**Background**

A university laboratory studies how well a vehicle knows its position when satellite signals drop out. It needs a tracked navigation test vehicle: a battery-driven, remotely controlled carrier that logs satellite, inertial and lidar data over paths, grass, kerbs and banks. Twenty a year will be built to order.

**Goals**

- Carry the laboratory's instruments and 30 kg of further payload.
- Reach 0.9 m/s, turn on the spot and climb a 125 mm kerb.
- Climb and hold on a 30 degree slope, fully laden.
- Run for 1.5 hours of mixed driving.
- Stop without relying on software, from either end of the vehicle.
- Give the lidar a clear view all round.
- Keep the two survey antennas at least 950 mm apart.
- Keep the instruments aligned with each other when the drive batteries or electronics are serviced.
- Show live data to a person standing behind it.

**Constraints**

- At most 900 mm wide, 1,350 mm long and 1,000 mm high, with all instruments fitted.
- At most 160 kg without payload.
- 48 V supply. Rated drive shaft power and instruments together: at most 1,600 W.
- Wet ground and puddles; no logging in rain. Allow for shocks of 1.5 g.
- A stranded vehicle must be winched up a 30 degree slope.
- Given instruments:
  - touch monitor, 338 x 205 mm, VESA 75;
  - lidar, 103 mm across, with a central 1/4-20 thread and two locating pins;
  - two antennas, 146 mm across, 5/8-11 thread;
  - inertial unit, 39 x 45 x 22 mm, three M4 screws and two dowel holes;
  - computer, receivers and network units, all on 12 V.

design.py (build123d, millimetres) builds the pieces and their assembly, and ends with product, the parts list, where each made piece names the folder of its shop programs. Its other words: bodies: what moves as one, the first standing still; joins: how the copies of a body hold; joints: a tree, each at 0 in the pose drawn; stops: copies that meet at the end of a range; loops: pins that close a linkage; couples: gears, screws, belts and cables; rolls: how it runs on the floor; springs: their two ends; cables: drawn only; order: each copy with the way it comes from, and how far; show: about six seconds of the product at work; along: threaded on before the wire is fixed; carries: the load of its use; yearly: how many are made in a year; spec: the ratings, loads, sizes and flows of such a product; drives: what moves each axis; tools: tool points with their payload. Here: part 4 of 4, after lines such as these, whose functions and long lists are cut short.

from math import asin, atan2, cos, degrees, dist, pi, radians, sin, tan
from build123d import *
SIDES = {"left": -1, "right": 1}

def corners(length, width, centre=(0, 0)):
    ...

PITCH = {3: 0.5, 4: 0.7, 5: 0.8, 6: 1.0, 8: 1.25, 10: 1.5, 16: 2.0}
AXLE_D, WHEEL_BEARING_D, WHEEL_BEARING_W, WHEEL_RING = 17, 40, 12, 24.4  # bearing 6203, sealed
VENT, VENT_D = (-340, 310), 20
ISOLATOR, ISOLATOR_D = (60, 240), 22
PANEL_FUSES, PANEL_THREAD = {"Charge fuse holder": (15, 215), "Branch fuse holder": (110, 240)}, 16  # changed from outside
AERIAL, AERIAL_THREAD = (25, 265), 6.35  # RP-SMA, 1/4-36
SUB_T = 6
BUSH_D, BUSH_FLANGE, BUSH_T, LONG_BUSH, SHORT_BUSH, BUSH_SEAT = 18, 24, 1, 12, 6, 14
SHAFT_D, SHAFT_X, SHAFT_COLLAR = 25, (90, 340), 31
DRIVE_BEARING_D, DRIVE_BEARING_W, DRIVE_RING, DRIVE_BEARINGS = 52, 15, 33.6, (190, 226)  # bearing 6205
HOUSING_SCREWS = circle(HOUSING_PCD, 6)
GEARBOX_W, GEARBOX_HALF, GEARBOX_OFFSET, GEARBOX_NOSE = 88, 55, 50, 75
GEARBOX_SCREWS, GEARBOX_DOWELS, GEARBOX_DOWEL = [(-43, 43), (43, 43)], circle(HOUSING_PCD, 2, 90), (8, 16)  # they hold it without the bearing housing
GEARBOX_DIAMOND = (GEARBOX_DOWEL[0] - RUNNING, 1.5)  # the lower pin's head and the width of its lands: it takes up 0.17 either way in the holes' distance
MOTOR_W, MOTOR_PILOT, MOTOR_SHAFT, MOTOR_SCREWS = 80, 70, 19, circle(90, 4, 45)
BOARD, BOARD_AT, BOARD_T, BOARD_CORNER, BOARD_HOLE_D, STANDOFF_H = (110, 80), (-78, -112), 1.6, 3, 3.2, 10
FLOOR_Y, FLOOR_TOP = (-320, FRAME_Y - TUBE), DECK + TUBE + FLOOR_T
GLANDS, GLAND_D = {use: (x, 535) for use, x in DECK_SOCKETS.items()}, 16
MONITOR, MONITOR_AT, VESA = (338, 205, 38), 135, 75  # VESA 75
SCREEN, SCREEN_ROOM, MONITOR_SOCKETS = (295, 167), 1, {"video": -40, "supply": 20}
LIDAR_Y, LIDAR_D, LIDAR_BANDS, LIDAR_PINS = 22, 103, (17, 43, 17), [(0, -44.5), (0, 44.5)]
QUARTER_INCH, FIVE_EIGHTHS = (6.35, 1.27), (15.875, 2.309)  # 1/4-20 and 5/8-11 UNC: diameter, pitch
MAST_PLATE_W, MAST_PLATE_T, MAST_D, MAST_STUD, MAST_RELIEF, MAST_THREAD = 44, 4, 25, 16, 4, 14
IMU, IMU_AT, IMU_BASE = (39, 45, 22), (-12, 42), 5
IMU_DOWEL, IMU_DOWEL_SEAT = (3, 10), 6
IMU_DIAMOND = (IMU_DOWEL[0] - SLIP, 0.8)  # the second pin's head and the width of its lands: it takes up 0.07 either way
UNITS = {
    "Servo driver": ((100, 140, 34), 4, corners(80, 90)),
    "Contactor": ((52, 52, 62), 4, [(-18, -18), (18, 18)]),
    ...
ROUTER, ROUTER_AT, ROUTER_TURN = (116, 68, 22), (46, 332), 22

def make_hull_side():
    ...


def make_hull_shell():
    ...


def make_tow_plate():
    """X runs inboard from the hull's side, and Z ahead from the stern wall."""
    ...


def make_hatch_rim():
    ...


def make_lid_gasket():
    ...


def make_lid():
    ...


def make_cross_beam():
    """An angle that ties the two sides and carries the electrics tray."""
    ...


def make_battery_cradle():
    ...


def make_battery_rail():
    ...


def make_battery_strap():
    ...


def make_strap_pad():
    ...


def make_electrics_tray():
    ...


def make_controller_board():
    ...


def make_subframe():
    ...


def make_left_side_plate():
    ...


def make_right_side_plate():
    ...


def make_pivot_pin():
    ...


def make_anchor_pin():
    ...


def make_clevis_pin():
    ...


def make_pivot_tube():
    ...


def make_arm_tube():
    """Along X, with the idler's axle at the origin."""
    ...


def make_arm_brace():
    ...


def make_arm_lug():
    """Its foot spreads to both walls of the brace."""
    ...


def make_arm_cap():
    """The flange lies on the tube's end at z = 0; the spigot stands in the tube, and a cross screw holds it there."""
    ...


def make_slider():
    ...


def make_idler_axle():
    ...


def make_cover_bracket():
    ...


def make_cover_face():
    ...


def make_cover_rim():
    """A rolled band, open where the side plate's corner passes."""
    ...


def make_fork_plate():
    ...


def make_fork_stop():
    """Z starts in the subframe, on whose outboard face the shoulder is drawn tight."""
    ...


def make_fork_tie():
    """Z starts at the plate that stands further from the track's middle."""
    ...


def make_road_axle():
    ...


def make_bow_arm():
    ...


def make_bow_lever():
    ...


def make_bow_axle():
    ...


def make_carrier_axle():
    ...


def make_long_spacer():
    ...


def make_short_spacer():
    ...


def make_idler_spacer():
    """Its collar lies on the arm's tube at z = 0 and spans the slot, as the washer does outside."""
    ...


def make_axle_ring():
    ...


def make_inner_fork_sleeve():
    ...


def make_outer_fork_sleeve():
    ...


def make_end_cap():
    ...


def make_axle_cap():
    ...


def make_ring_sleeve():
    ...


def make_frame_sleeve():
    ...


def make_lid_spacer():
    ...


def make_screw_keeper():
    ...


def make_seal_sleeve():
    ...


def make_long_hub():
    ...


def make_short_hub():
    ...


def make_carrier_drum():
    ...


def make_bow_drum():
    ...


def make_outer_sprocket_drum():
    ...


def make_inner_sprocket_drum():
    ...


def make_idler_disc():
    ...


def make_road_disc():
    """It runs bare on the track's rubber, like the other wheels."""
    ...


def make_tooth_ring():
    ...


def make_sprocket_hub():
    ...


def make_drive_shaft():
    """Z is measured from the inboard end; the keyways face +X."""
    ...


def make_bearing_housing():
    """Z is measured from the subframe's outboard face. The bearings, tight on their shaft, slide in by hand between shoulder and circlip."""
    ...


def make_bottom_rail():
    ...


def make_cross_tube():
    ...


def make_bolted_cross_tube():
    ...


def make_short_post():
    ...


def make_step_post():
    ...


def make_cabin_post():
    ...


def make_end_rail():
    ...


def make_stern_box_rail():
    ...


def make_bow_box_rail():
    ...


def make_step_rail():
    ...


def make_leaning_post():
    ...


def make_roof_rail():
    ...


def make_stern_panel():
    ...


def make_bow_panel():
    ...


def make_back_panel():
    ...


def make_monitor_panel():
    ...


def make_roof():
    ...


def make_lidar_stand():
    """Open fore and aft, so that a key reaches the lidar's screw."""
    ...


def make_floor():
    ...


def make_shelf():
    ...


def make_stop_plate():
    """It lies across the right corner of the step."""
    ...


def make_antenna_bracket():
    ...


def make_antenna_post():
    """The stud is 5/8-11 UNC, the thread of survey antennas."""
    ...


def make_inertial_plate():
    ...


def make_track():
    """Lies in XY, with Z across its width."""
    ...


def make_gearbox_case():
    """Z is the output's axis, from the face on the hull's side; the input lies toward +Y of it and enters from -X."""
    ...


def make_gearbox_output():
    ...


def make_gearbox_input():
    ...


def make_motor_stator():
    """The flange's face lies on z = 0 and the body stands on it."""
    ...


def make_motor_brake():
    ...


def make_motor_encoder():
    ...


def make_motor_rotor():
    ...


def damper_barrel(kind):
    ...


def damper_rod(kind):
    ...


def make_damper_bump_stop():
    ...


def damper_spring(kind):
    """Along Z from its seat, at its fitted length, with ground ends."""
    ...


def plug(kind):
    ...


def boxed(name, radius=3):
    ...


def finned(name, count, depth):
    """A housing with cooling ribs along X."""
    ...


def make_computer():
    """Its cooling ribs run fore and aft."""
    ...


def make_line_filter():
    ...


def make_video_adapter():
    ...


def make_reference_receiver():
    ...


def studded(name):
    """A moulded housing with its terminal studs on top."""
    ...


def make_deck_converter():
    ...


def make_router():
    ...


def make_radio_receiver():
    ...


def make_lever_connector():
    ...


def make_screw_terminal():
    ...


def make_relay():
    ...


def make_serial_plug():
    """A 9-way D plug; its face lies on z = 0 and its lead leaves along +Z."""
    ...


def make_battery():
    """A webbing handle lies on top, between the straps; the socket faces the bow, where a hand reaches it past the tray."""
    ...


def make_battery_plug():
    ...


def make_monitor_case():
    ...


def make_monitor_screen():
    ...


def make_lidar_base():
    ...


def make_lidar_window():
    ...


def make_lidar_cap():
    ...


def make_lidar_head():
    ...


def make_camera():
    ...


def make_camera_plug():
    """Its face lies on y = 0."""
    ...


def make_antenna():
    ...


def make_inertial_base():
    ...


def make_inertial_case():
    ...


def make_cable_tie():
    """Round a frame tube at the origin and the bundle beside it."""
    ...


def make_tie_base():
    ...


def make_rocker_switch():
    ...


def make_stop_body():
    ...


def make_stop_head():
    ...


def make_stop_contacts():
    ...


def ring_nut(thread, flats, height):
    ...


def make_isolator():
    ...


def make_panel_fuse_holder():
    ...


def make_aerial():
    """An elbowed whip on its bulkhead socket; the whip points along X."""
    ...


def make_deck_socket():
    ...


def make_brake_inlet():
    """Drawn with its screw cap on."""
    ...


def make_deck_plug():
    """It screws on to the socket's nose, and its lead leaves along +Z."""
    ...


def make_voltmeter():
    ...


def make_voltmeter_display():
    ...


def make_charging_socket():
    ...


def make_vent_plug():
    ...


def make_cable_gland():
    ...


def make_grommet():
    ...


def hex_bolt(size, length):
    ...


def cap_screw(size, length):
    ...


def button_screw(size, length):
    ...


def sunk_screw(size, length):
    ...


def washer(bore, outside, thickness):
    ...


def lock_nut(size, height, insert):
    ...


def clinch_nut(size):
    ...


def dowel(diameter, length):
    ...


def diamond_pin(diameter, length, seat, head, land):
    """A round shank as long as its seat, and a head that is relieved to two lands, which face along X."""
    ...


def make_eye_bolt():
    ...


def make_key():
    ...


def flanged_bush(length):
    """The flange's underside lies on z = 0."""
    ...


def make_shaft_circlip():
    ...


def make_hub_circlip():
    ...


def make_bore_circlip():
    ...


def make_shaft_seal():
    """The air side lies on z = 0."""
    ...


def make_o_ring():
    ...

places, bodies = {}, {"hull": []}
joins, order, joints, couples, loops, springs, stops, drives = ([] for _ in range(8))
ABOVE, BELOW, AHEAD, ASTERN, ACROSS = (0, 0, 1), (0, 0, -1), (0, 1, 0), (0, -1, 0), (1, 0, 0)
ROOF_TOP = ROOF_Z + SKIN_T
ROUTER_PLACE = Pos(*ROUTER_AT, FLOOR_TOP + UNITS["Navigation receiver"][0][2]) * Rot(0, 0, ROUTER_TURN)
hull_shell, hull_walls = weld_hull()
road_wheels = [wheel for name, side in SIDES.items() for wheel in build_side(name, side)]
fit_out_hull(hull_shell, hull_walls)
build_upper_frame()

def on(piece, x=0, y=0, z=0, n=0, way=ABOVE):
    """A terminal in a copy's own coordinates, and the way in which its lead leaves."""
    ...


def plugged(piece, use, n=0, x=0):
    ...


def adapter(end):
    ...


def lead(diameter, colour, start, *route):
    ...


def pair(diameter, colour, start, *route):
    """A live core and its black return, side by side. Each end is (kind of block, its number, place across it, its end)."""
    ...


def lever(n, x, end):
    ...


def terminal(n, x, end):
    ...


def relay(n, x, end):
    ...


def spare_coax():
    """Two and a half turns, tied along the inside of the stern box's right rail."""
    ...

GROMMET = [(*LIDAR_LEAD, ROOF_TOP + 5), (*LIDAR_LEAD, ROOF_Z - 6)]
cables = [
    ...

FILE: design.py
    *pair(2, "red", (terminal, 2, 2, 1), (relay, 0, -2, -1)),
    *pair(2, "red", (relay, 0, -6, 1), (-138, 70, 425), (-142, 200, 422), (-142, 325, 424), (-110, 364, 424), (-98, 380, 421), (lever, 5, -5, -1)),
    *pair(2, "orange", (terminal, 2, -11, 1), (-146, -22, 430), (-146, 10, 432), (-134, 110, 430), (-137, 200, 429), (-137, 320, 432), (-84, 380, 424), (lever, 4, -7, -1)),
    *pair(2, "yellow", (lever, 2, 2, 1), (-104, -40, 428), (-104, 0, 426), (-124, 60, 430), (-132, 170, 424), (-136, 310, 422), (-88, 400, 420), (lever, 3, -8, -1)),
    lead(4, "black", lever(4, 2, -1), (-34, 350, 420), (-56, 280, 424), (-57, 200, 424), (-46, 142, 420), (34, 132, 420), plugged("Computer", "supply")),
    lead(4, "black", lever(4, 8, 1), (-24, 470, 426), (-4, 442, 430), plugged("Navigation receiver", "supply")),
    lead(4, "black", lever(5, 8, -1), (-90, 386, 428), (-88, 358, 434), plugged("Network switch", "supply")),
    lead(4, "black", lever(3, 0, 1), (-40, 520, 430), (-4, 480, 455), (14, 410, 460), ROUTER_PLACE * Location(Plane((-10, ROUTER[1] / 2, 11), z_dir=AHEAD))),
    *pair(2, "yellow", (lever, 3, -8, 1), (-100, 515, 440), (-132, 450, 520), (-142, 400, 554), (-148, 360, 552), (-147, 340, 544), (lever, 0, 0, 1)),
    lead(4, "black", lever(0, 8, -1), (-40, 360, 542), (20, 424, 545), (62, 416, 549), plugged("Reference receiver", "supply")),
    lead(4, "black", lever(0, 0, -1), (-68, 308, 552), (-50, 264, 584), (0, 200, 600), (14, 168, 640), (26, 178, 678), plugged("Lidar interface", "supply")),
    lead(4, "black", terminal(1, 0, -1), (-100, -196, 436), (-50, -210, 468), (40, -232, 474), (104, -266, 476), (118, -330, 500), (108, -326, 535), (60, -312, 546), (27, -308, 550), on("Monitor case", MONITOR_SOCKETS["supply"], -MONITOR[1] / 2, 10, way=ASTERN)),
    lead(5, "black", plugged("Computer", "video"), (24, 130, 425), (60, 80, 422), (104, -100, 424), (126, -230, 470), (112, -286, 498), adapter(1)),
    lead(5, "black", adapter(-1), (-10, -314, 500), (8, -330, 492), (60, -330, 490), (122, -332, 506), (116, -332, 538), (40, -314, 546), (-24, -306, 546), on("Monitor case", MONITOR_SOCKETS["video"], -MONITOR[1] / 2, 10, way=ASTERN)),
    lead(5, "yellow", plugged("Computer", "touch"), (48, 128, 432), (78, 70, 424), (114, -100, 430), (132, -190, 462), (178, -262, 498), (194, -300, 522), (203, -308, 550), (188, -295, 573), on("Monitor case", MONITOR[0] / 2 - 8, 14 - MONITOR[1] / 2, 10, way=ACROSS)),
    lead(4, "white", on("Inertial unit case", 0, 6 - IMU[1] / 2, IMU_BASE + 6.5, way=ASTERN), (-28, -8, 436), (-60, 14, 432), plugged("Serial interface", "sensor")),
    lead(4, "white", plugged("Serial interface", "computer"), plugged("Computer", "inertial")),
    lead(5, "white", plugged("Network switch", "computer"), (-80, 152, 452), (-10, 120, 470), (22, 140, 440), plugged("Computer", "network")),
    lead(5, "grey", plugged("Network switch", "router"), (-60, 345, 445), ROUTER_PLACE * Location(Plane((-ROUTER[0] / 2, 16, 11), z_dir=(-1, 0, 0)))),
    lead(5, "grey", plugged("Network switch", "lidar"), (-110, 150, 452), (-70, 140, 480), (20, 160, 510), (32, 166, 620), (40, 174, 656), plugged("Lidar interface", "network")),
    lead(5, "black", on("Lidar base", 0, -LIDAR_D / 2 - 14, 9, way=ASTERN), (-4, -90, ROOF_TOP + 40), *GROMMET, (4, -80, 738), (16, -30, 734), (24, 130, 728), (36, 176, 726), plugged("Lidar interface", "lidar")),
    lead(3, "black", plugged("Reference receiver", "timing"), (40, 412, 554), (18, 396, 566), (0, 320, 580), (-4, 200, 606), (6, 164, 644), (20, 176, 696), plugged("Lidar interface", "timing")),
    lead(3, "black", on("Camera plug", -10, 11, 0, way=(-1, 0, 0)), (46, 214, 560), (-4, 140, 466), (-16, 146, 434), plugged("Computer", "camera")),
    lead(4, "black", plugged("Navigation receiver", "computer"), (14, 428, 440), (-24, 400, 440), (-36, 330, 432), plugged("Computer", "receiver")),
    lead(4, "grey", on("Screw terminal", 0, 0, 18), (-66, 296, 542), (-96, 240, 490), (-118, 130, 450), (-126, 52, 440), (-112, 32, 432), plugged("Serial interface", "receiver")),
    lead(4, "black", plugged("Reference receiver", "loop"), (90, 436, 530), (100, 440, 450), plugged("Navigation receiver", "antenna")),
    lead(5, "black", plugged("Reference receiver", "bow antenna"), (84, 440, 535), (46, 480, 500), (24, 502, 508), on("Antenna", 34, 0, 1, 1, BELOW)),
    lead(5, "black", plugged("Reference receiver", "stern antenna"), (126, 436, 530), (138, 418, 464), (138, 380, 454), (138, 280, 450), (139, 220, 423), (140, 170, 421), (140, -160, 421), (140, -220, 428), (140, -300, 492), (142, -334, 520), *spare_coax(), (100, -545, 505), (44, -512, 492), (24, -504, 508), on("Antenna", 34, 0, 1, 0, BELOW)),
]

BLACK, WHITE = "#2c2e33 paint", "white paint"
STEEL, STRONG_STEEL, THIN_STEEL = "mild steel S235", "structural steel S355", "steel DC01"
TURNING_STEEL, ALLOY_STEEL = "free-cutting steel 11SMnPb30", "alloy steel 42CrMo4"
ALUMINIUM, SHEET_ALUMINIUM = "aluminium 6061-T6", "aluminium 5052-H32"
MADE = [
    (STEEL, BLACK, ["Hull side", "Hull shell", "Tow plate", "Hatch rim", "Cross beam", "Battery cradle", "Battery rail", "Battery strap", "Frame sleeve", "Bottom rail", "Cross tube", "Bolted cross tube", "Short post", "Step post", "Cabin post", "End rail", "Stern box rail", "Bow box rail", "Step rail", "Leaning post", "Roof rail", "Antenna bracket"]),
    (STRONG_STEEL, BLACK, ["Subframe", "Fork plate"]),
    (SHEET_ALUMINIUM, BLACK, ["Lid"]),
    (SHEET_ALUMINIUM, "aluminium", ["Electrics tray", "Lidar stand"]),
    ("foam", "black rubber", ["Lid gasket", "Strap pad"]),
    ("FR4", "green plastic", ["Controller board"]),
    (SHEET_ALUMINIUM, WHITE, ["Left side plate", "Right side plate"]),
    (ALLOY_STEEL, "zinc steel", ["Pivot pin", "Anchor pin", "Clevis pin", "Fork tie", "Road axle", "Idler axle", "Bow axle", "Carrier axle"]),
    (STEEL, WHITE, ["Arm tube", "Arm brace", "Cover bracket"]),
    (STRONG_STEEL, WHITE, ["Pivot tube", "Arm lug", "Bow arm", "Bow lever"]),
    (THIN_STEEL, WHITE, ["Cover face", "Cover rim"]),
    (ALUMINIUM, "aluminium", ["Slider", "Arm cap", "Long hub", "Short hub", "Carrier drum", "Bow drum", "Outer sprocket drum", "Inner sprocket drum", "Idler disc", "Road disc", "Bearing housing", "Antenna post", "Inertial plate"]),
    (STEEL, "zinc steel", ["Long spacer", "Short spacer"]),
    (TURNING_STEEL, "zinc steel", ["Idler spacer", "Axle ring", "Inner fork sleeve", "Outer fork sleeve", "End cap", "Axle cap", "Screw keeper", "Ring sleeve", "Lid spacer"]),
    (ALLOY_STEEL, "steel", ["Drive shaft"]),
    ("stainless steel 420", "steel", ["Seal sleeve"]),
    ("aluminium 7075-T6", "aluminium", ["Sprocket hub"]),
    ("HDPE", "black plastic", ["Tooth ring"]),
    (THIN_STEEL, BLACK, ["Stern panel", "Bow panel", "Back panel", "Monitor panel", "Roof", "Floor", "Shelf", "Stop plate"]),
    (STRONG_STEEL, "zinc steel", ["Fork stop"]),
]


def bought(name, finish, grams, material, threads=None):
    return {"bought": name, "finish": finish, "grams": grams, "material": material, **({"threads": threads} if threads else {})}


def threaded(size, pitch, start, end, male=True):
    return [{"male": male, "d": size, "pitch": pitch, "from": [0, 0, start], "to": [0, 0, end]}]


def tapped(size, mouths, depth, way=ABOVE, pitch=None):
    return [{"male": False, "d": size, "pitch": pitch or PITCH[size], "from": list(mouth), "to": list(Vector(mouth) + Vector(way) * depth)} for mouth in mouths]


def unit_threads(name):
    return tapped(UNITS[name][1], [(*spot, 0) for spot in UNITS[name][2]], 8)


GEARBOX = "right-angle hypoid gearbox 25:1, hollow output 25 mm, 80 mm motor flange"
MOTOR = "brushless servo motor 48 V 750 W, 2.4 N m at 3000 rpm, with 12 V 4 N m spring-applied brake and 1024-line encoder"
BOW_DAMPER = "coil-over damper, 146 mm between eyes, stroke 28, spring 97 N/mm preloaded 6 mm, cushioned at both ends"
FORK_DAMPER = "coil-over damper, 150 mm between eyes, stroke 32, spring 21 N/mm preloaded 1 mm, cushioned at both ends"
IDLER_DAMPER = "coil-over damper, 148 mm between eyes, stroke 9, spring 34 N/mm preloaded 36 mm, cushioned at both ends"
MONITOR_UNIT = "13.3 inch touch monitor 12 V 10 W, VESA 75"
LIDAR = "16-beam spinning lidar with its own motor, 12 V 9 W"
INERTIAL_UNIT = "STIM300 inertial measurement unit 5 V 1.5 W, RS-422"
STOP_BUTTON = "latching mushroom emergency stop for a 22 mm hole, two NC contacts, 10 A"
ISOLATOR_UNIT = "battery isolator switch 60 V 100 A with key"
VOLTMETER = "panel voltmeter 5 to 100 V, snap-in"
VENT_UNIT = "breather vent M20 x 1.5"
AERIAL_UNIT = "whip aerial 2.4 GHz on a sealed RP-SMA bulkhead socket"
DECK_SOCKET_THREADS = threaded(PANEL_THREAD, 1.5, -10, 0) + threaded(12, 1, 4, 14)
WHEEL_BEARING = "ball bearing 6203-2RS, 17 x 40 x 12, sealed on both sides and greased for life"
GLAND = "nylon deck gland M16 x 1.5 for leads of 4 to 8 mm, with seal and lock nut"
BOUGHT = {
    "Track": bought("rubber track 150 x 60 x 39, steel-corded", "#434447 rubber", 9000, "rubber"),
    "Gearbox case": bought(GEARBOX, "aluminium", 2200, "aluminium", tapped(8, [(*spot, 0) for spot in HOUSING_SCREWS + GEARBOX_SCREWS], 16, BELOW) + tapped(8, [(*spot, -GEARBOX_W) for spot in HOUSING_SCREWS + GEARBOX_SCREWS], 16) + tapped(6, [(-GEARBOX_NOSE, GEARBOX_OFFSET + y, z - GEARBOX_W / 2) for y, z in MOTOR_SCREWS], 12, ACROSS)),
    "Gearbox input": bought(GEARBOX, "steel", 550, "steel"),
    "Gearbox output": bought(GEARBOX, "steel", 950, "steel"),
    "Motor stator": bought(MOTOR, "black paint", 2000, "steel"),
    "Motor rotor": bought(MOTOR, "steel", 850, "steel"),
    "Motor brake": bought(MOTOR, "blackened steel", 600, "steel"),
    "Motor encoder": bought(MOTOR, "black plastic", 120, "PA6"),
    "Bow damper barrel": bought(BOW_DAMPER, "black paint", 130, "aluminium"),
    "Bow damper rod": bought(BOW_DAMPER, "chrome", 90, "steel"),
    "Bow damper bump stop": bought(BOW_DAMPER, "black rubber", 1, "rubber"),
    "Bow damper spring": bought(BOW_DAMPER, "black paint", 270, "spring steel"),
    "Fork damper barrel": bought(FORK_DAMPER, "black paint", 130, "aluminium"),
    "Fork damper rod": bought(FORK_DAMPER, "chrome", 90, "steel"),
    "Fork damper bump stop": bought(FORK_DAMPER, "black rubber", 1, "rubber"),
    "Fork damper spring": bought(FORK_DAMPER, "black paint", 70, "spring steel"),
    "Idler damper barrel": bought(IDLER_DAMPER, "black paint", 130, "aluminium"),
    "Idler damper rod": bought(IDLER_DAMPER, "chrome", 90, "steel"),
    "Idler damper bump stop": bought(IDLER_DAMPER, "black rubber", 1, "rubber"),
    "Idler damper spring": bought(IDLER_DAMPER, "black paint", 235, "spring steel"),
    "Battery": bought("lithium battery 48 V 30 Ah, 90 A, with protection board, thermistor and carrying handle", "#24508c plastic", 13000, "ABS"),
    "Battery plug": bought("keyed two-pole battery plug 120 A for 16 mm2", "grey plastic", 70, "PC"),
    "Servo driver": bought("brushless servo driver 48 V, 25 A rated, 50 A peak, CAN, with an input for a lower speed limit", "black paint", 480, "aluminium", unit_threads("Servo driver")),
    "Contactor": bought("sealed DC contactor 100 A, coil 12 V 6 W", "black plastic", 260, "PA6", unit_threads("Contactor")),
    "Fuse holder": bought("bolt-down fuse holder with 80 A 58 V fuse", "black plastic", 70, "PA6", unit_threads("Fuse holder")),
    "Branch fuse holder": bought("sealed panel fuse holder with 6.3 A 125 V DC fuse", "black plastic", 14, "PA6", threaded(PANEL_THREAD, 1.5, -14, 0)),
    "Charge fuse holder": bought("sealed panel fuse holder with 15 A 125 V DC fuse", "black plastic", 14, "PA6", threaded(PANEL_THREAD, 1.5, -14, 0)),
    "Panel nut": bought("panel nut M16 x 1.5, brass", "brass", 3, "brass", threaded(PANEL_THREAD, 1.5, 0, 4, False)),
    "Branch bar": bought("insulated bus bar 30 A, two studs", "black plastic", 30, "PA6", unit_threads("Branch bar")),
    "Charge diode": bought("ideal diode module 80 V 30 A", "black plastic", 35, "PA6", unit_threads("Charge diode")),
    "Return bar": bought("insulated bus bar 100 A, three studs", "black plastic", 90, "PA6", unit_threads("Return bar")),
    "Precharge resistor": bought("aluminium-clad resistor 100 ohm 25 W", "brass", 20, "aluminium", unit_threads("Precharge resistor")),
    "Chassis converter": bought("sealed fused DC converter 48 V to 12 V 5 A", "aluminium", 160, "aluminium", unit_threads("Chassis converter")),
    "Line filter": bought("DC line filter 80 V 10 A in a flanged case", "#6f757b paint", 300, "aluminium"),
    "Deck converter": bought("enclosed fused DC converter 48 V to 12 V 100 W", "#55595e paint", 520, "aluminium"),
    "Computer": bought("embedded navigation computer 12 V 15 W with isolated CAN port, passively cooled", "aluminium", 480, "aluminium"),
    "Serial interface": bought("two-port serial to USB interface: RS-422 with 5 V 2 W output, and RS-232", "black plastic", 70, "ABS"),
    "Network switch": bought("Ethernet switch 12 V 3 W, three ports", "#34353d plastic", 160, "ABS"),
    "Navigation receiver": bought("vehicle satellite navigation module 12 V 2 W, USB", "grey paint", 260, "aluminium"),
    "Reference receiver": bought("two-antenna reference satellite receiver 12 V 6 W, RS-232 and timing output", "black paint", 420, "aluminium"),
    "Video adapter": bought("in-line HDMI to VGA adapter, powered by its lead", "#3f6fd0 plastic", 20, "ABS"),
    "RJ45 plug": bought("RJ45 plug with boot", "grey plastic", 5, "PA6"),
    "USB plug": bought("USB plug, moulded", "white plastic", 5, "PA6"),
    "Barrel plug": bought("DC barrel plug 5.5 x 2.1, moulded", "black plastic", 4, "PA6"),
    "Coax plug": bought("push-on coaxial plug 50 ohm", "brass", 6, "PA6"),
    "Terminal plug": bought("keyed terminal plug 40 A, 30 mm wide", "#4f9a70 plastic", 12, "PA6"),
    "Signal plug": bought("keyed signal plug, four poles, latching", "white plastic", 3, "PA6"),
    "Lidar plug": bought("keyed push-pull round plug, nine poles, screened: 12 V, two Ethernet pairs and timing", "chrome", 14, "PA6"),
    "Deck power socket": bought("M12 panel socket, A-coded, four poles of 60 V 4 A, two for each core, sealed", "chrome", 16, "brass", DECK_SOCKET_THREADS),
    "Deck signal socket": bought("M12 panel socket, B-coded, five poles, 60 V 4 A, sealed", "chrome", 16, "brass", DECK_SOCKET_THREADS),
    "Deck power plug": bought("M12 plug, A-coded, four poles, moulded", "black plastic", 12, "PA6", threaded(12, 1, 5, 14, False)),
    "Deck signal plug": bought("M12 plug, B-coded, five poles, moulded", "black plastic", 12, "PA6", threaded(12, 1, 5, 14, False)),
    "Aerial": bought(AERIAL_UNIT, "black plastic", 14, "PA6", threaded(AERIAL_THREAD, 0.706, -10, 0)),
    "Aerial nut": bought(AERIAL_UNIT, "brass", 0.5, "brass", threaded(AERIAL_THREAD, 0.706, 0, 2, False)),
    "Brake inlet": bought("M12 panel inlet with pins, A-coded, four poles, 60 V 4 A, sealed, with screw cap", "chrome", 20, "brass", threaded(PANEL_THREAD, 1.5, -10, 0)),
    "Tilt switch": bought("inclination switch 12 V, contact opens beyond 20 degrees of pitch either way", "black plastic", 40, "PA6", unit_threads("Tilt switch")),
    "Tie base": bought("adhesive base for a cable tie", "grey plastic", 1, "PA6"),
    "Cable tie": bought("nylon tie 4.8 wide", "black plastic", 1, "PA6"),
    "Lidar interface": bought("lidar interface box 12 V, Ethernet and timing pulse", "black plastic", 110, "ABS", unit_threads("Lidar interface")),
    "Router": bought("wireless router 12 V 3 W", "white plastic", 110, "ABS"),
    "Radio receiver": bought("radio control receiver 2.4 GHz 5 V, S.BUS, with aerial socket", "black plastic", 15, "ABS"),
    "Lever connector": bought("lever connector, two poles, ten ways, 32 A", "#f0935a plastic", 16, "PA6"),
    "Screw terminal": bought("screw terminal block, six ways, 10 A", "#4f9a70 plastic", 12, "PA6"),
    "Relay": bought("delay-on timer relay 12 V 10 A", "#7fa6e0 plastic", 22, "PA6"),
    "Serial plug": bought("9-way D plug with hood", "#3f6fd0 plastic", 25, "ABS"),
    "Monitor case": bought(MONITOR_UNIT, "black plastic", 1300, "ABS", tapped(4, [(*spot, 0) for spot in corners(VESA, VESA)], 10)),
    "Monitor screen": bought(MONITOR_UNIT, "#8ea6cc plastic", 250, "glass"),
    "Lidar base": bought(LIDAR, "aluminium", 330, "aluminium", tapped(QUARTER_INCH[0], [(0, 0, 0)], 11, pitch=QUARTER_INCH[1])),
    "Lidar window": bought(LIDAR, "#0f5f8f plastic", 50, "PC"),
    "Lidar cap": bought(LIDAR, "aluminium", 150, "aluminium"),
    "Lidar head": bought(LIDAR, "black plastic", 300, "aluminium"),
    "Camera": bought("USB camera with inertial sensor, 5 V", "black plastic", 90, "ABS"),
    "Camera plug": bought("angled USB plug", "white plastic", 8, "PVC"),
    "Antenna": bought("multi-band survey antenna, TNC socket, 5/8-11 mount", "white plastic", 380, "ASA", tapped(FIVE_EIGHTHS[0], [(0, 0, 0)], MAST_STUD + 3, pitch=FIVE_EIGHTHS[1])),
    "Inertial unit base": bought(INERTIAL_UNIT, "aluminium", 22, "aluminium"),
    "Inertial unit case": bought(INERTIAL_UNIT, "#e8661c paint", 33, "aluminium"),
    "Rocker switch": bought("snap-in rocker switch, round, for a 20 mm hole, on-off, 10 A", "black plastic", 6, "PA6"),
    "Stop button body": bought(STOP_BUTTON, "black plastic", 14, "PA6", threaded(22, 1.5, -13, -0.5)),
    "Stop button head": bought(STOP_BUTTON, "red plastic", 14, "PA6"),
    "Stop button nut": bought(STOP_BUTTON, "grey plastic", 4, "PA6", threaded(22, 1.5, 0, 6, False)),
    "Stop button contacts": bought(STOP_BUTTON, "grey plastic", 28, "PA6"),
    "Isolator": bought(ISOLATOR_UNIT, "black plastic", 130, "PA6", threaded(ISOLATOR_D, 1.5, 0, 14)),
    "Isolator nut": bought(ISOLATOR_UNIT, "zinc steel", 10, "steel", threaded(ISOLATOR_D, 1.5, 0, 5, False)),
    "Voltmeter": bought(VOLTMETER, "black plastic", 18, "ABS"),
    "Voltmeter display": bought(VOLTMETER, "#b02a30 plastic", 2, "PC"),
    "Charging socket": bought("flanged charging socket with cap, three poles, 60 V 15 A", "chrome", 45, "zinc"),
    "Vent plug": bought(VENT_UNIT, "dark grey plastic", 10, "PA6", threaded(VENT_D, 1.5, -10, 0)),
    "Vent nut": bought(VENT_UNIT, "grey plastic", 2, "PA6", threaded(VENT_D, 1.5, 0, 6, False)),
    "Cable gland": bought(GLAND, "black plastic", 6, "PA6", threaded(GLAND_D, 1.5, -9, 0)),
    "Cable gland nut": bought(GLAND, "black plastic", 1.3, "PA6", threaded(GLAND_D, 1.5, 0, 5, False)),
    "Grommet": bought("rubber grommet for a 20 mm hole, 20 x 15", "black rubber", 1.9, "rubber"),
    "Tow eye": bought("eye bolt DIN580 M10, 230 kg, steel C15E, zinc-plated", "zinc steel", 93, "steel", threaded(10, 1.5, -17, 0)),
    "Key": bought("parallel key DIN6885 A 8 x 7 x 50, steel C45", "bright steel", 21, "steel C45"),
    "Long bush": bought("flanged plain bush 16 x 18 x 12, flange 24, plastic", "dark grey plastic", 1.2, "PA6"),
    "Short bush": bought("flanged plain bush 16 x 18 x 6, flange 24, plastic", "dark grey plastic", 0.8, "PA6"),
    "Shaft circlip": bought("shaft circlip DIN 471 16 x 1, groove 15.2 x 1.1", "blackened steel", 0.8, "spring steel"),
    "Bore circlip": bought("bore circlip DIN 472 52 x 2, groove 55 x 2.15", "blackened steel", 8.8, "spring steel"),
    "Hub circlip": bought("shaft circlip DIN 471 50 x 2, groove 47 x 2.15", "zinc steel", 9.8, "spring steel"),
    "Shaft seal": bought("rotary shaft seal 30 x 47 x 7, type AS, nbr", "black rubber", 16, "rubber"),
    "Standoff": bought("brass board pillar M3 x 10, tapped through", "brass", 1.6, "brass", threaded(3, 0.5, 0, STANDOFF_H, False)),
    "Lidar screw": bought("socket cap screw 1/4-20 x 3/8", "blackened steel", 5, "steel", threaded(*QUARTER_INCH, -9.5, 0)),
    "Wheel bearing inner ring": bought(WHEEL_BEARING, "steel", 20, "bearing steel 100Cr6"),
    "Wheel bearing outer ring": bought(WHEEL_BEARING, "steel", 45, "bearing steel 100Cr6"),
    "Drive bearing inner ring": {"bought": "BEARING 6205"},
    "Drive bearing outer ring": {"bought": "BEARING 6205"},
    "O-ring": {"bought": "ORING 68x2"},
    "Dowel": {"bought": "ISO2338 3x10"},
    "Gearbox dowel": {"bought": "ISO2338 8x16"},
    "Diamond pin": bought("diamond locating pin, shank 3 m6 x 6, head 2.98 x 4, hardened stainless steel", "bright steel", 0.5, "stainless steel"),
    "Gearbox diamond pin": bought("diamond locating pin, shank 8 m6 x 6, head 7.95 x 10, hardened stainless steel", "bright steel", 4.6, "stainless steel"),
    "Clinch nut M3": {"bought": "CLINCH M3"},
    "Clinch nut M4": {"bought": "CLINCH M4"},
    "Washer M8": {"bought": "ISO7089 M8"},
    "Washer M16": {"bought": "ISO7089 M16"},
    "Washer M10": {"bought": "ISO7089 M10"},
    "Lock nut M3": {"bought": "ISO10511 M3"},
    "Lock nut M4": {"bought": "ISO10511 M4"},
    "Lock nut M16": {"bought": "ISO7040 M16"},
    "Lock nut M10": {"bought": "ISO7040 M10"},
}
SCREWS = {"Hex bolt": "ISO4017", "Cap screw": "ISO4762", "Button screw": "ISO7380", "Countersunk screw": "ISO10642"}
for piece in places:
    kind, _, size = piece.rpartition(" ")
    if kind in SCREWS:
        BOUGHT[piece] = {"bought": f"{SCREWS[kind]} {size}", "finish": "zinc steel"}


def copies(piece, shape):
    return [place * shape for place in places[piece]]


if __name__ == "__main__":
    assembly = Compound(children=[
        *copies("Hull side", make_hull_side()),  # Hull side
        *copies("Hull shell", make_hull_shell()),  # Hull shell
        *copies("Hatch rim", make_hatch_rim()),  # Hatch rim
        *copies("Cross beam", make_cross_beam()),  # Cross beam
        *copies("Tow plate", make_tow_plate()),  # Tow plate
        *copies("Battery cradle", make_battery_cradle()),  # Battery cradle
        *copies("Battery rail", make_battery_rail()),  # Battery rail
        *copies("Battery strap", make_battery_strap()),  # Battery strap
        *copies("Subframe", make_subframe()),  # Subframe
        *copies("Fork plate", make_fork_plate()),  # Fork plate
        *copies("Lid", make_lid()),  # Lid
        *copies("Electrics tray", make_electrics_tray()),  # Electrics tray
        *copies("Lidar stand", make_lidar_stand()),  # Lidar stand
        *copies("Lid gasket", make_lid_gasket()),  # Lid gasket
        *copies("Strap pad", make_strap_pad()),  # Strap pad
        *copies("Controller board", make_controller_board()),  # Controller board
        *copies("Left side plate", make_left_side_plate()),  # Left side plate
        *copies("Right side plate", make_right_side_plate()),  # Right side plate
        *copies("Pivot pin", make_pivot_pin()),  # Pivot pin
        *copies("Anchor pin", make_anchor_pin()),  # Anchor pin
        *copies("Clevis pin", make_clevis_pin()),  # Clevis pin
        *copies("Fork tie", make_fork_tie()),  # Fork tie
        *copies("Fork stop", make_fork_stop()),  # Fork stop
        *copies("Road axle", make_road_axle()),  # Road axle
        *copies("Idler axle", make_idler_axle()),  # Idler axle
        *copies("Bow axle", make_bow_axle()),  # Bow axle
        *copies("Carrier axle", make_carrier_axle()),  # Carrier axle
        *copies("Arm tube", make_arm_tube()),  # Arm tube
        *copies("Arm brace", make_arm_brace()),  # Arm brace
        *copies("Arm cap", make_arm_cap()),  # Arm cap
        *copies("Cover bracket", make_cover_bracket()),  # Cover bracket
        *copies("Pivot tube", make_pivot_tube()),  # Pivot tube
        *copies("Arm lug", make_arm_lug()),  # Arm lug
        *copies("Bow arm", make_bow_arm()),  # Bow arm
        *copies("Bow lever", make_bow_lever()),  # Bow lever
        *copies("Cover face", make_cover_face()),  # Cover face
        *copies("Cover rim", make_cover_rim()),  # Cover rim
        *copies("Slider", make_slider()),  # Slider
        *copies("Long spacer", make_long_spacer()),  # Long spacer
        *copies("Short spacer", make_short_spacer()),  # Short spacer
        *copies("Idler spacer", make_idler_spacer()),  # Idler spacer
        *copies("Axle ring", make_axle_ring()),  # Axle ring
        *copies("Inner fork sleeve", make_inner_fork_sleeve()),  # Inner fork sleeve
        *copies("Outer fork sleeve", make_outer_fork_sleeve()),  # Outer fork sleeve
        *copies("End cap", make_end_cap()),  # End cap
        *copies("Axle cap", make_axle_cap()),  # Axle cap
        *copies("Screw keeper", make_screw_keeper()),  # Screw keeper
        *copies("Ring sleeve", make_ring_sleeve()),  # Ring sleeve
        *copies("Lid spacer", make_lid_spacer()),  # Lid spacer
        *copies("Drive shaft", make_drive_shaft()),  # Drive shaft
        *copies("Seal sleeve", make_seal_sleeve()),  # Seal sleeve
        *copies("Frame sleeve", make_frame_sleeve()),  # Frame sleeve
        *copies("Long hub", make_long_hub()),  # Long hub
        *copies("Short hub", make_short_hub()),  # Short hub
        *copies("Carrier drum", make_carrier_drum()),  # Carrier drum
        *copies("Bow drum", make_bow_drum()),  # Bow drum
        *copies("Outer sprocket drum", make_outer_sprocket_drum()),  # Outer sprocket drum

        *copies("Inner sprocket drum", make_inner_sprocket_drum()),  # Inner sprocket drum
        *copies("Idler disc", make_idler_disc()),  # Idler disc
        *copies("Road disc", make_road_disc()),  # Road disc
        *copies("Bearing housing", make_bearing_housing()),  # Bearing housing
        *copies("Antenna post", make_antenna_post()),  # Antenna post
        *copies("Inertial plate", make_inertial_plate()),  # Inertial plate
        *copies("Sprocket hub", make_sprocket_hub()),  # Sprocket hub
        *copies("Tooth ring", make_tooth_ring()),  # Tooth ring
        *copies("Bottom rail", make_bottom_rail()),  # Bottom rail
        *copies("Cross tube", make_cross_tube()),  # Cross tube
        *copies("Bolted cross tube", make_bolted_cross_tube()),  # Bolted cross tube
        *copies("Short post", make_short_post()),  # Short post
        *copies("Step post", make_step_post()),  # Step post
        *copies("Cabin post", make_cabin_post()),  # Cabin post
        *copies("End rail", make_end_rail()),  # End rail
        *copies("Stern box rail", make_stern_box_rail()),  # Stern box rail
        *copies("Bow box rail", make_bow_box_rail()),  # Bow box rail
        *copies("Step rail", make_step_rail()),  # Step rail
        *copies("Leaning post", make_leaning_post()),  # Leaning post
        *copies("Roof rail", make_roof_rail()),  # Roof rail
        *copies("Stern panel", make_stern_panel()),  # Stern panel
        *copies("Bow panel", make_bow_panel()),  # Bow panel
        *copies("Back panel", make_back_panel()),  # Back panel
        *copies("Monitor panel", make_monitor_panel()),  # Monitor panel
        *copies("Roof", make_roof()),  # Roof
        *copies("Floor", make_floor()),  # Floor
        *copies("Shelf", make_shelf()),  # Shelf
        *copies("Stop plate", make_stop_plate()),  # Stop plate
        *copies("Antenna bracket", make_antenna_bracket()),  # Antenna bracket
        *copies("Track", make_track()),  # Track
        *copies("Gearbox case", make_gearbox_case()),  # Gearbox case
        *copies("Gearbox input", make_gearbox_input()),  # Gearbox input
        *copies("Gearbox output", make_gearbox_output()),  # Gearbox output
        *copies("Motor stator", make_motor_stator()),  # Motor stator
        *copies("Motor rotor", make_motor_rotor()),  # Motor rotor
        *copies("Motor brake", make_motor_brake()),  # Motor brake
        *copies("Motor encoder", make_motor_encoder()),  # Motor encoder
        *copies("Bow damper barrel", damper_barrel("Bow damper")),  # Bow damper barrel
        *copies("Bow damper rod", damper_rod("Bow damper")),  # Bow damper rod
        *copies("Bow damper bump stop", make_damper_bump_stop()),  # Bow damper bump stop
        *copies("Bow damper spring", damper_spring("Bow damper")),  # Bow damper spring
        *copies("Fork damper barrel", damper_barrel("Fork damper")),  # Fork damper barrel
        *copies("Fork damper rod", damper_rod("Fork damper")),  # Fork damper rod
        *copies("Fork damper bump stop", make_damper_bump_stop()),  # Fork damper bump stop
        *copies("Fork damper spring", damper_spring("Fork damper")),  # Fork damper spring
        *copies("Idler damper barrel", damper_barrel("Idler damper")),  # Idler damper barrel
        *copies("Idler damper rod", damper_rod("Idler damper")),  # Idler damper rod
        *copies("Idler damper bump stop", make_damper_bump_stop()),  # Idler damper bump stop
        *copies("Idler damper spring", damper_spring("Idler damper")),  # Idler damper spring
        *copies("Battery", make_battery()),  # Battery
        *copies("Battery plug", make_battery_plug()),  # Battery plug
        *copies("Servo driver", finned("Servo driver", 12, 8)),  # Servo driver
        *copies("Contactor", studded("Contactor")),  # Contactor
        *copies("Fuse holder", studded("Fuse holder")),  # Fuse holder
        *copies("Branch fuse holder", make_panel_fuse_holder()),  # Branch fuse holder
        *copies("Charge fuse holder", make_panel_fuse_holder()),  # Charge fuse holder
        *copies("Panel nut", ring_nut(PANEL_THREAD, 19, 4)),  # Panel nut
        *copies("Branch bar", studded("Branch bar")),  # Branch bar
        *copies("Charge diode", studded("Charge diode")),  # Charge diode
        *copies("Return bar", studded("Return bar")),  # Return bar
        *copies("Precharge resistor", finned("Precharge resistor", 8, 2)),  # Precharge resistor
        *copies("Chassis converter", finned("Chassis converter", 6, 5)),  # Chassis converter
        *copies("Tilt switch", boxed("Tilt switch")),  # Tilt switch
        *copies("Line filter", make_line_filter()),  # Line filter
        *copies("Deck converter", make_deck_converter()),  # Deck converter
        *copies("Computer", make_computer()),  # Computer
        *copies("Serial interface", boxed("Serial interface")),  # Serial interface
        *copies("Network switch", boxed("Network switch")),  # Network switch
        *copies("Navigation receiver", boxed("Navigation receiver")),  # Navigation receiver
        *copies("Reference receiver", make_reference_receiver()),  # Reference receiver
        *copies("RJ45 plug", plug("RJ45 plug")),  # RJ45 plug
        *copies("USB plug", plug("USB plug")),  # USB plug
        *copies("Barrel plug", plug("Barrel plug")),  # Barrel plug
        *copies("Coax plug", plug("Coax plug")),  # Coax plug
        *copies("Terminal plug", plug("Terminal plug")),  # Terminal plug
        *copies("Signal plug", plug("Signal plug")),  # Signal plug
        *copies("Lidar plug", plug("Lidar plug")),  # Lidar plug
        *copies("Deck power socket", make_deck_socket()),  # Deck power socket
        *copies("Deck signal socket", make_deck_socket()),  # Deck signal socket
        *copies("Deck power plug", make_deck_plug()),  # Deck power plug
        *copies("Deck signal plug", make_deck_plug()),  # Deck signal plug
        *copies("Brake inlet", make_brake_inlet()),  # Brake inlet
        *copies("Aerial", make_aerial()),  # Aerial
        *copies("Aerial nut", ring_nut(AERIAL_THREAD, 9, 2)),  # Aerial nut
        *copies("Video adapter", make_video_adapter()),  # Video adapter
        *copies("Tie base", make_tie_base()),  # Tie base
        *copies("Cable tie", make_cable_tie()),  # Cable tie
        *copies("Lidar interface", boxed("Lidar interface")),  # Lidar interface
        *copies("Router", make_router()),  # Router
        *copies("Radio receiver", make_radio_receiver()),  # Radio receiver
        *copies("Lever connector", make_lever_connector()),  # Lever connector
        *copies("Screw terminal", make_screw_terminal()),  # Screw terminal
        *copies("Relay", make_relay()),  # Relay
        *copies("Serial plug", make_serial_plug()),  # Serial plug
        *copies("Monitor case", make_monitor_case()),  # Monitor case
        *copies("Monitor screen", make_monitor_screen()),  # Monitor screen
        *copies("Lidar base", make_lidar_base()),  # Lidar base
        *copies("Lidar window", make_lidar_window()),  # Lidar window
        *copies("Lidar cap", make_lidar_cap()),  # Lidar cap
        *copies("Lidar head", make_lidar_head()),  # Lidar head
        *copies("Camera", make_camera()),  # Camera
        *copies("Camera plug", make_camera_plug()),  # Camera plug
        *copies("Antenna", make_antenna()),  # Antenna
        *copies("Inertial unit base", make_inertial_base()),  # Inertial unit base
        *copies("Inertial unit case", make_inertial_case()),  # Inertial unit case
        *copies("Rocker switch", make_rocker_switch()),  # Rocker switch
        *copies("Stop button body", make_stop_body()),  # Stop button body
        *copies("Stop button head", make_stop_head()),  # Stop button head
        *copies("Stop button nut", ring_nut(22, 27, 6)),  # Stop button nut
        *copies("Stop button contacts", make_stop_contacts()),  # Stop button contacts
        *copies("Isolator", make_isolator()),  # Isolator
        *copies("Isolator nut", ring_nut(ISOLATOR_D, 27, 5)),  # Isolator nut
        *copies("Voltmeter", make_voltmeter()),  # Voltmeter
        *copies("Voltmeter display", make_voltmeter_display()),  # Voltmeter display
        *copies("Charging socket", make_charging_socket()),  # Charging socket
        *copies("Vent plug", make_vent_plug()),  # Vent plug
        *copies("Vent nut", ring_nut(VENT_D, 26, 6)),  # Vent nut
        *copies("Cable gland", make_cable_gland()),  # Cable gland
        *copies("Cable gland nut", ring_nut(GLAND_D, 22, 5)),  # Cable gland nut
        *copies("Grommet", make_grommet()),  # Grommet
        *copies("Tow eye", make_eye_bolt()),  # Tow eye
        *copies("Key", make_key()),  # Key
        *copies("Long bush", flanged_bush(LONG_BUSH)),  # Long bush
        *copies("Short bush", flanged_bush(SHORT_BUSH)),  # Short bush
        *copies("Shaft circlip", make_shaft_circlip()),  # Shaft circlip
        *copies("Bore circlip", make_bore_circlip()),  # Bore circlip
        *copies("Hub circlip", make_hub_circlip()),  # Hub circlip
        *copies("Shaft seal", make_shaft_seal()),  # Shaft seal
        *copies("Standoff", ring_nut(3, 5.5, STANDOFF_H)),  # Standoff
        *copies("Lidar screw", cap_screw(QUARTER_INCH[0], 9.5)),  # Lidar screw
        *copies("Wheel bearing inner ring", washer(AXLE_D, WHEEL_RING, WHEEL_BEARING_W)),  # Wheel bearing inner ring
        *copies("Wheel bearing outer ring", washer(WHEEL_RING + 0.2, WHEEL_BEARING_D, WHEEL_BEARING_W)),  # Wheel bearing outer ring
        *copies("Drive bearing inner ring", washer(SHAFT_D, DRIVE_RING, DRIVE_BEARING_W)),  # Drive bearing inner ring
        *copies("Drive bearing outer ring", washer(DRIVE_RING + 0.2, DRIVE_BEARING_D, DRIVE_BEARING_W)),  # Drive bearing outer ring
        *copies("O-ring", make_o_ring()),  # O-ring
        *copies("Dowel", dowel(*IMU_DOWEL)),  # Dowel
        *copies("Gearbox dowel", dowel(*GEARBOX_DOWEL)),  # Gearbox dowel
        *copies("Diamond pin", diamond_pin(*IMU_DOWEL, IMU_DOWEL_SEAT, *IMU_DIAMOND)),  # Diamond pin
        *copies("Gearbox diamond pin", diamond_pin(*GEARBOX_DOWEL, SUB_T, *GEARBOX_DIAMOND)),  # Gearbox diamond pin
        *copies("Clinch nut M3", clinch_nut(3)),  # Clinch nut M3
        *copies("Clinch nut M4", clinch_nut(4)),  # Clinch nut M4
        *copies("Washer M8", washer(8.4, 16, 1.6)),  # Washer M8
        *copies("Washer M16", washer(17, 30, 3)),  # Washer M16
        *copies("Washer M10", washer(10.5, 20, 2)),  # Washer M10
        *copies("Lock nut M3", lock_nut(3, 2.4, 1.6)),  # Lock nut M3
        *copies("Lock nut M4", lock_nut(4, 3.2, 1.8)),  # Lock nut M4
        *copies("Lock nut M16", lock_nut(16, 14.8, 4.8)),  # Lock nut M16
        *copies("Lock nut M10", lock_nut(10, 8.4, 3)),  # Lock nut M10
        *copies("Button screw M3x6", button_screw(3, 6)),  # Button screw M3x6
        *copies("Button screw M3x8", button_screw(3, 8)),  # Button screw M3x8
        *copies("Button screw M3x10", button_screw(3, 10)),  # Button screw M3x10
        *copies("Button screw M4x6", button_screw(4, 6)),  # Button screw M4x6
        *copies("Button screw M4x8", button_screw(4, 8)),  # Button screw M4x8
        *copies("Button screw M4x12", button_screw(4, 12)),  # Button screw M4x12
        *copies("Button screw M4x16", button_screw(4, 16)),  # Button screw M4x16
        *copies("Button screw M5x10", button_screw(5, 10)),  # Button screw M5x10
        *copies("Button screw M6x20", button_screw(6, 20)),  # Button screw M6x20
        *copies("Button screw M6x35", button_screw(6, 35)),  # Button screw M6x35
        *copies("Cap screw M4x12", cap_screw(4, 12)),  # Cap screw M4x12
        *copies("Cap screw M6x12", cap_screw(6, 12)),  # Cap screw M6x12
        *copies("Cap screw M6x16", cap_screw(6, 16)),  # Cap screw M6x16
        *copies("Cap screw M6x50", cap_screw(6, 50)),  # Cap screw M6x50
        *copies("Cap screw M8x20", cap_screw(8, 20)),  # Cap screw M8x20
        *copies("Cap screw M8x30", cap_screw(8, 30)),  # Cap screw M8x30
        *copies("Cap screw M10x25", cap_screw(10, 25)),  # Cap screw M10x25
        *copies("Countersunk screw M8x25", sunk_screw(8, 25)),  # Countersunk screw M8x25
        *copies("Hex bolt M8x16", hex_bolt(8, 16)),  # Hex bolt M8x16
        *copies("Hex bolt M8x25", hex_bolt(8, 25)),  # Hex bolt M8x25
        *copies("Hex bolt M8x70", hex_bolt(8, 70)),  # Hex bolt M8x70
        *copies("Hex bolt M10x25", hex_bolt(10, 25)),  # Hex bolt M10x25
    ])

SPROCKET_PACE = 720


def drive_on(stretches, seconds, **more):
    turn = -stretches * SPROCKET_PACE
    return {"move": {"left sprocket": turn, "right sprocket": turn, **more}, "seconds": seconds, "steady": True}


def sprung(bow, fork):
    """How far a bump squeezes the dampers of the bow arms and of the forks."""
    return {f"{name} {damper} damper rod": -squeeze for name in SIDES for damper, squeeze in (("bow", bow), ("fork", fork))}


product = {
    "name": "Tracked navigation test vehicle",
    "yearly": 20,
    "pieces": {**{name: {"folder": name.lower().replace(" ", "_"), "material": material, "finish": finish} for material, finish, names in MADE for name in names}, **BOUGHT},
    "bodies": bodies,
    "joins": joins,
    "joints": joints,
    "stops": stops,
    "loops": loops,
    "couples": couples,
    "springs": springs,
    "drives": drives,
    "rolls": {"along": AHEAD, "wheels": road_wheels, "driven_by": road_wheels[0][0]},
    "tools": [{"on": "Floor-1", "at": [0, 0, FLOOR_TOP], "payload_kg": 30}],
    "carries": [{"on": ["Floor-1"], "newtons": 300}],
    "cables": cables,
    "order": order,
    "show": [
        {"move": {"lidar": 540}, "seconds": 0.6, "steady": True},
        drive_on(0.3, 1.2, lidar=1620),
        drive_on(0.45, 0.6, lidar=2160, **sprung(14, 0)),
        drive_on(0.6, 0.6, lidar=2700, **sprung(0, 16)),
        drive_on(0.75, 0.6, lidar=3240, **sprung(0, 6)),
        drive_on(0.9, 0.6, lidar=3780, **sprung(0, 0)),
        drive_on(0, 2, lidar=5580),
    ],
    "spec": {
        "size": [796, 1206, 902],
        "grams": 140000,
        "volts": 48,
        "watts": 1600,  # both motors at their rating, and the instruments
        "run_hours": 1.5,  # at a mean of 900 W
        "mates": [["Monitor panel-1", "VESA 75"]],
        "loads": [
            *({"joint": f"{name} sprocket", "newton_metres": 108} for name in SIDES),  # the drives' peak
            {"on": "Bow axle-1", "newtons": 1400, "way": ABOVE},  # half the laden weight on a kerb, at 1.5 g
            {"on": "Tow eye-1", "newtons": 1090, "way": ASTERN},  # hauled up a slope of 30 degrees by one eye alone
        ],
    },
}
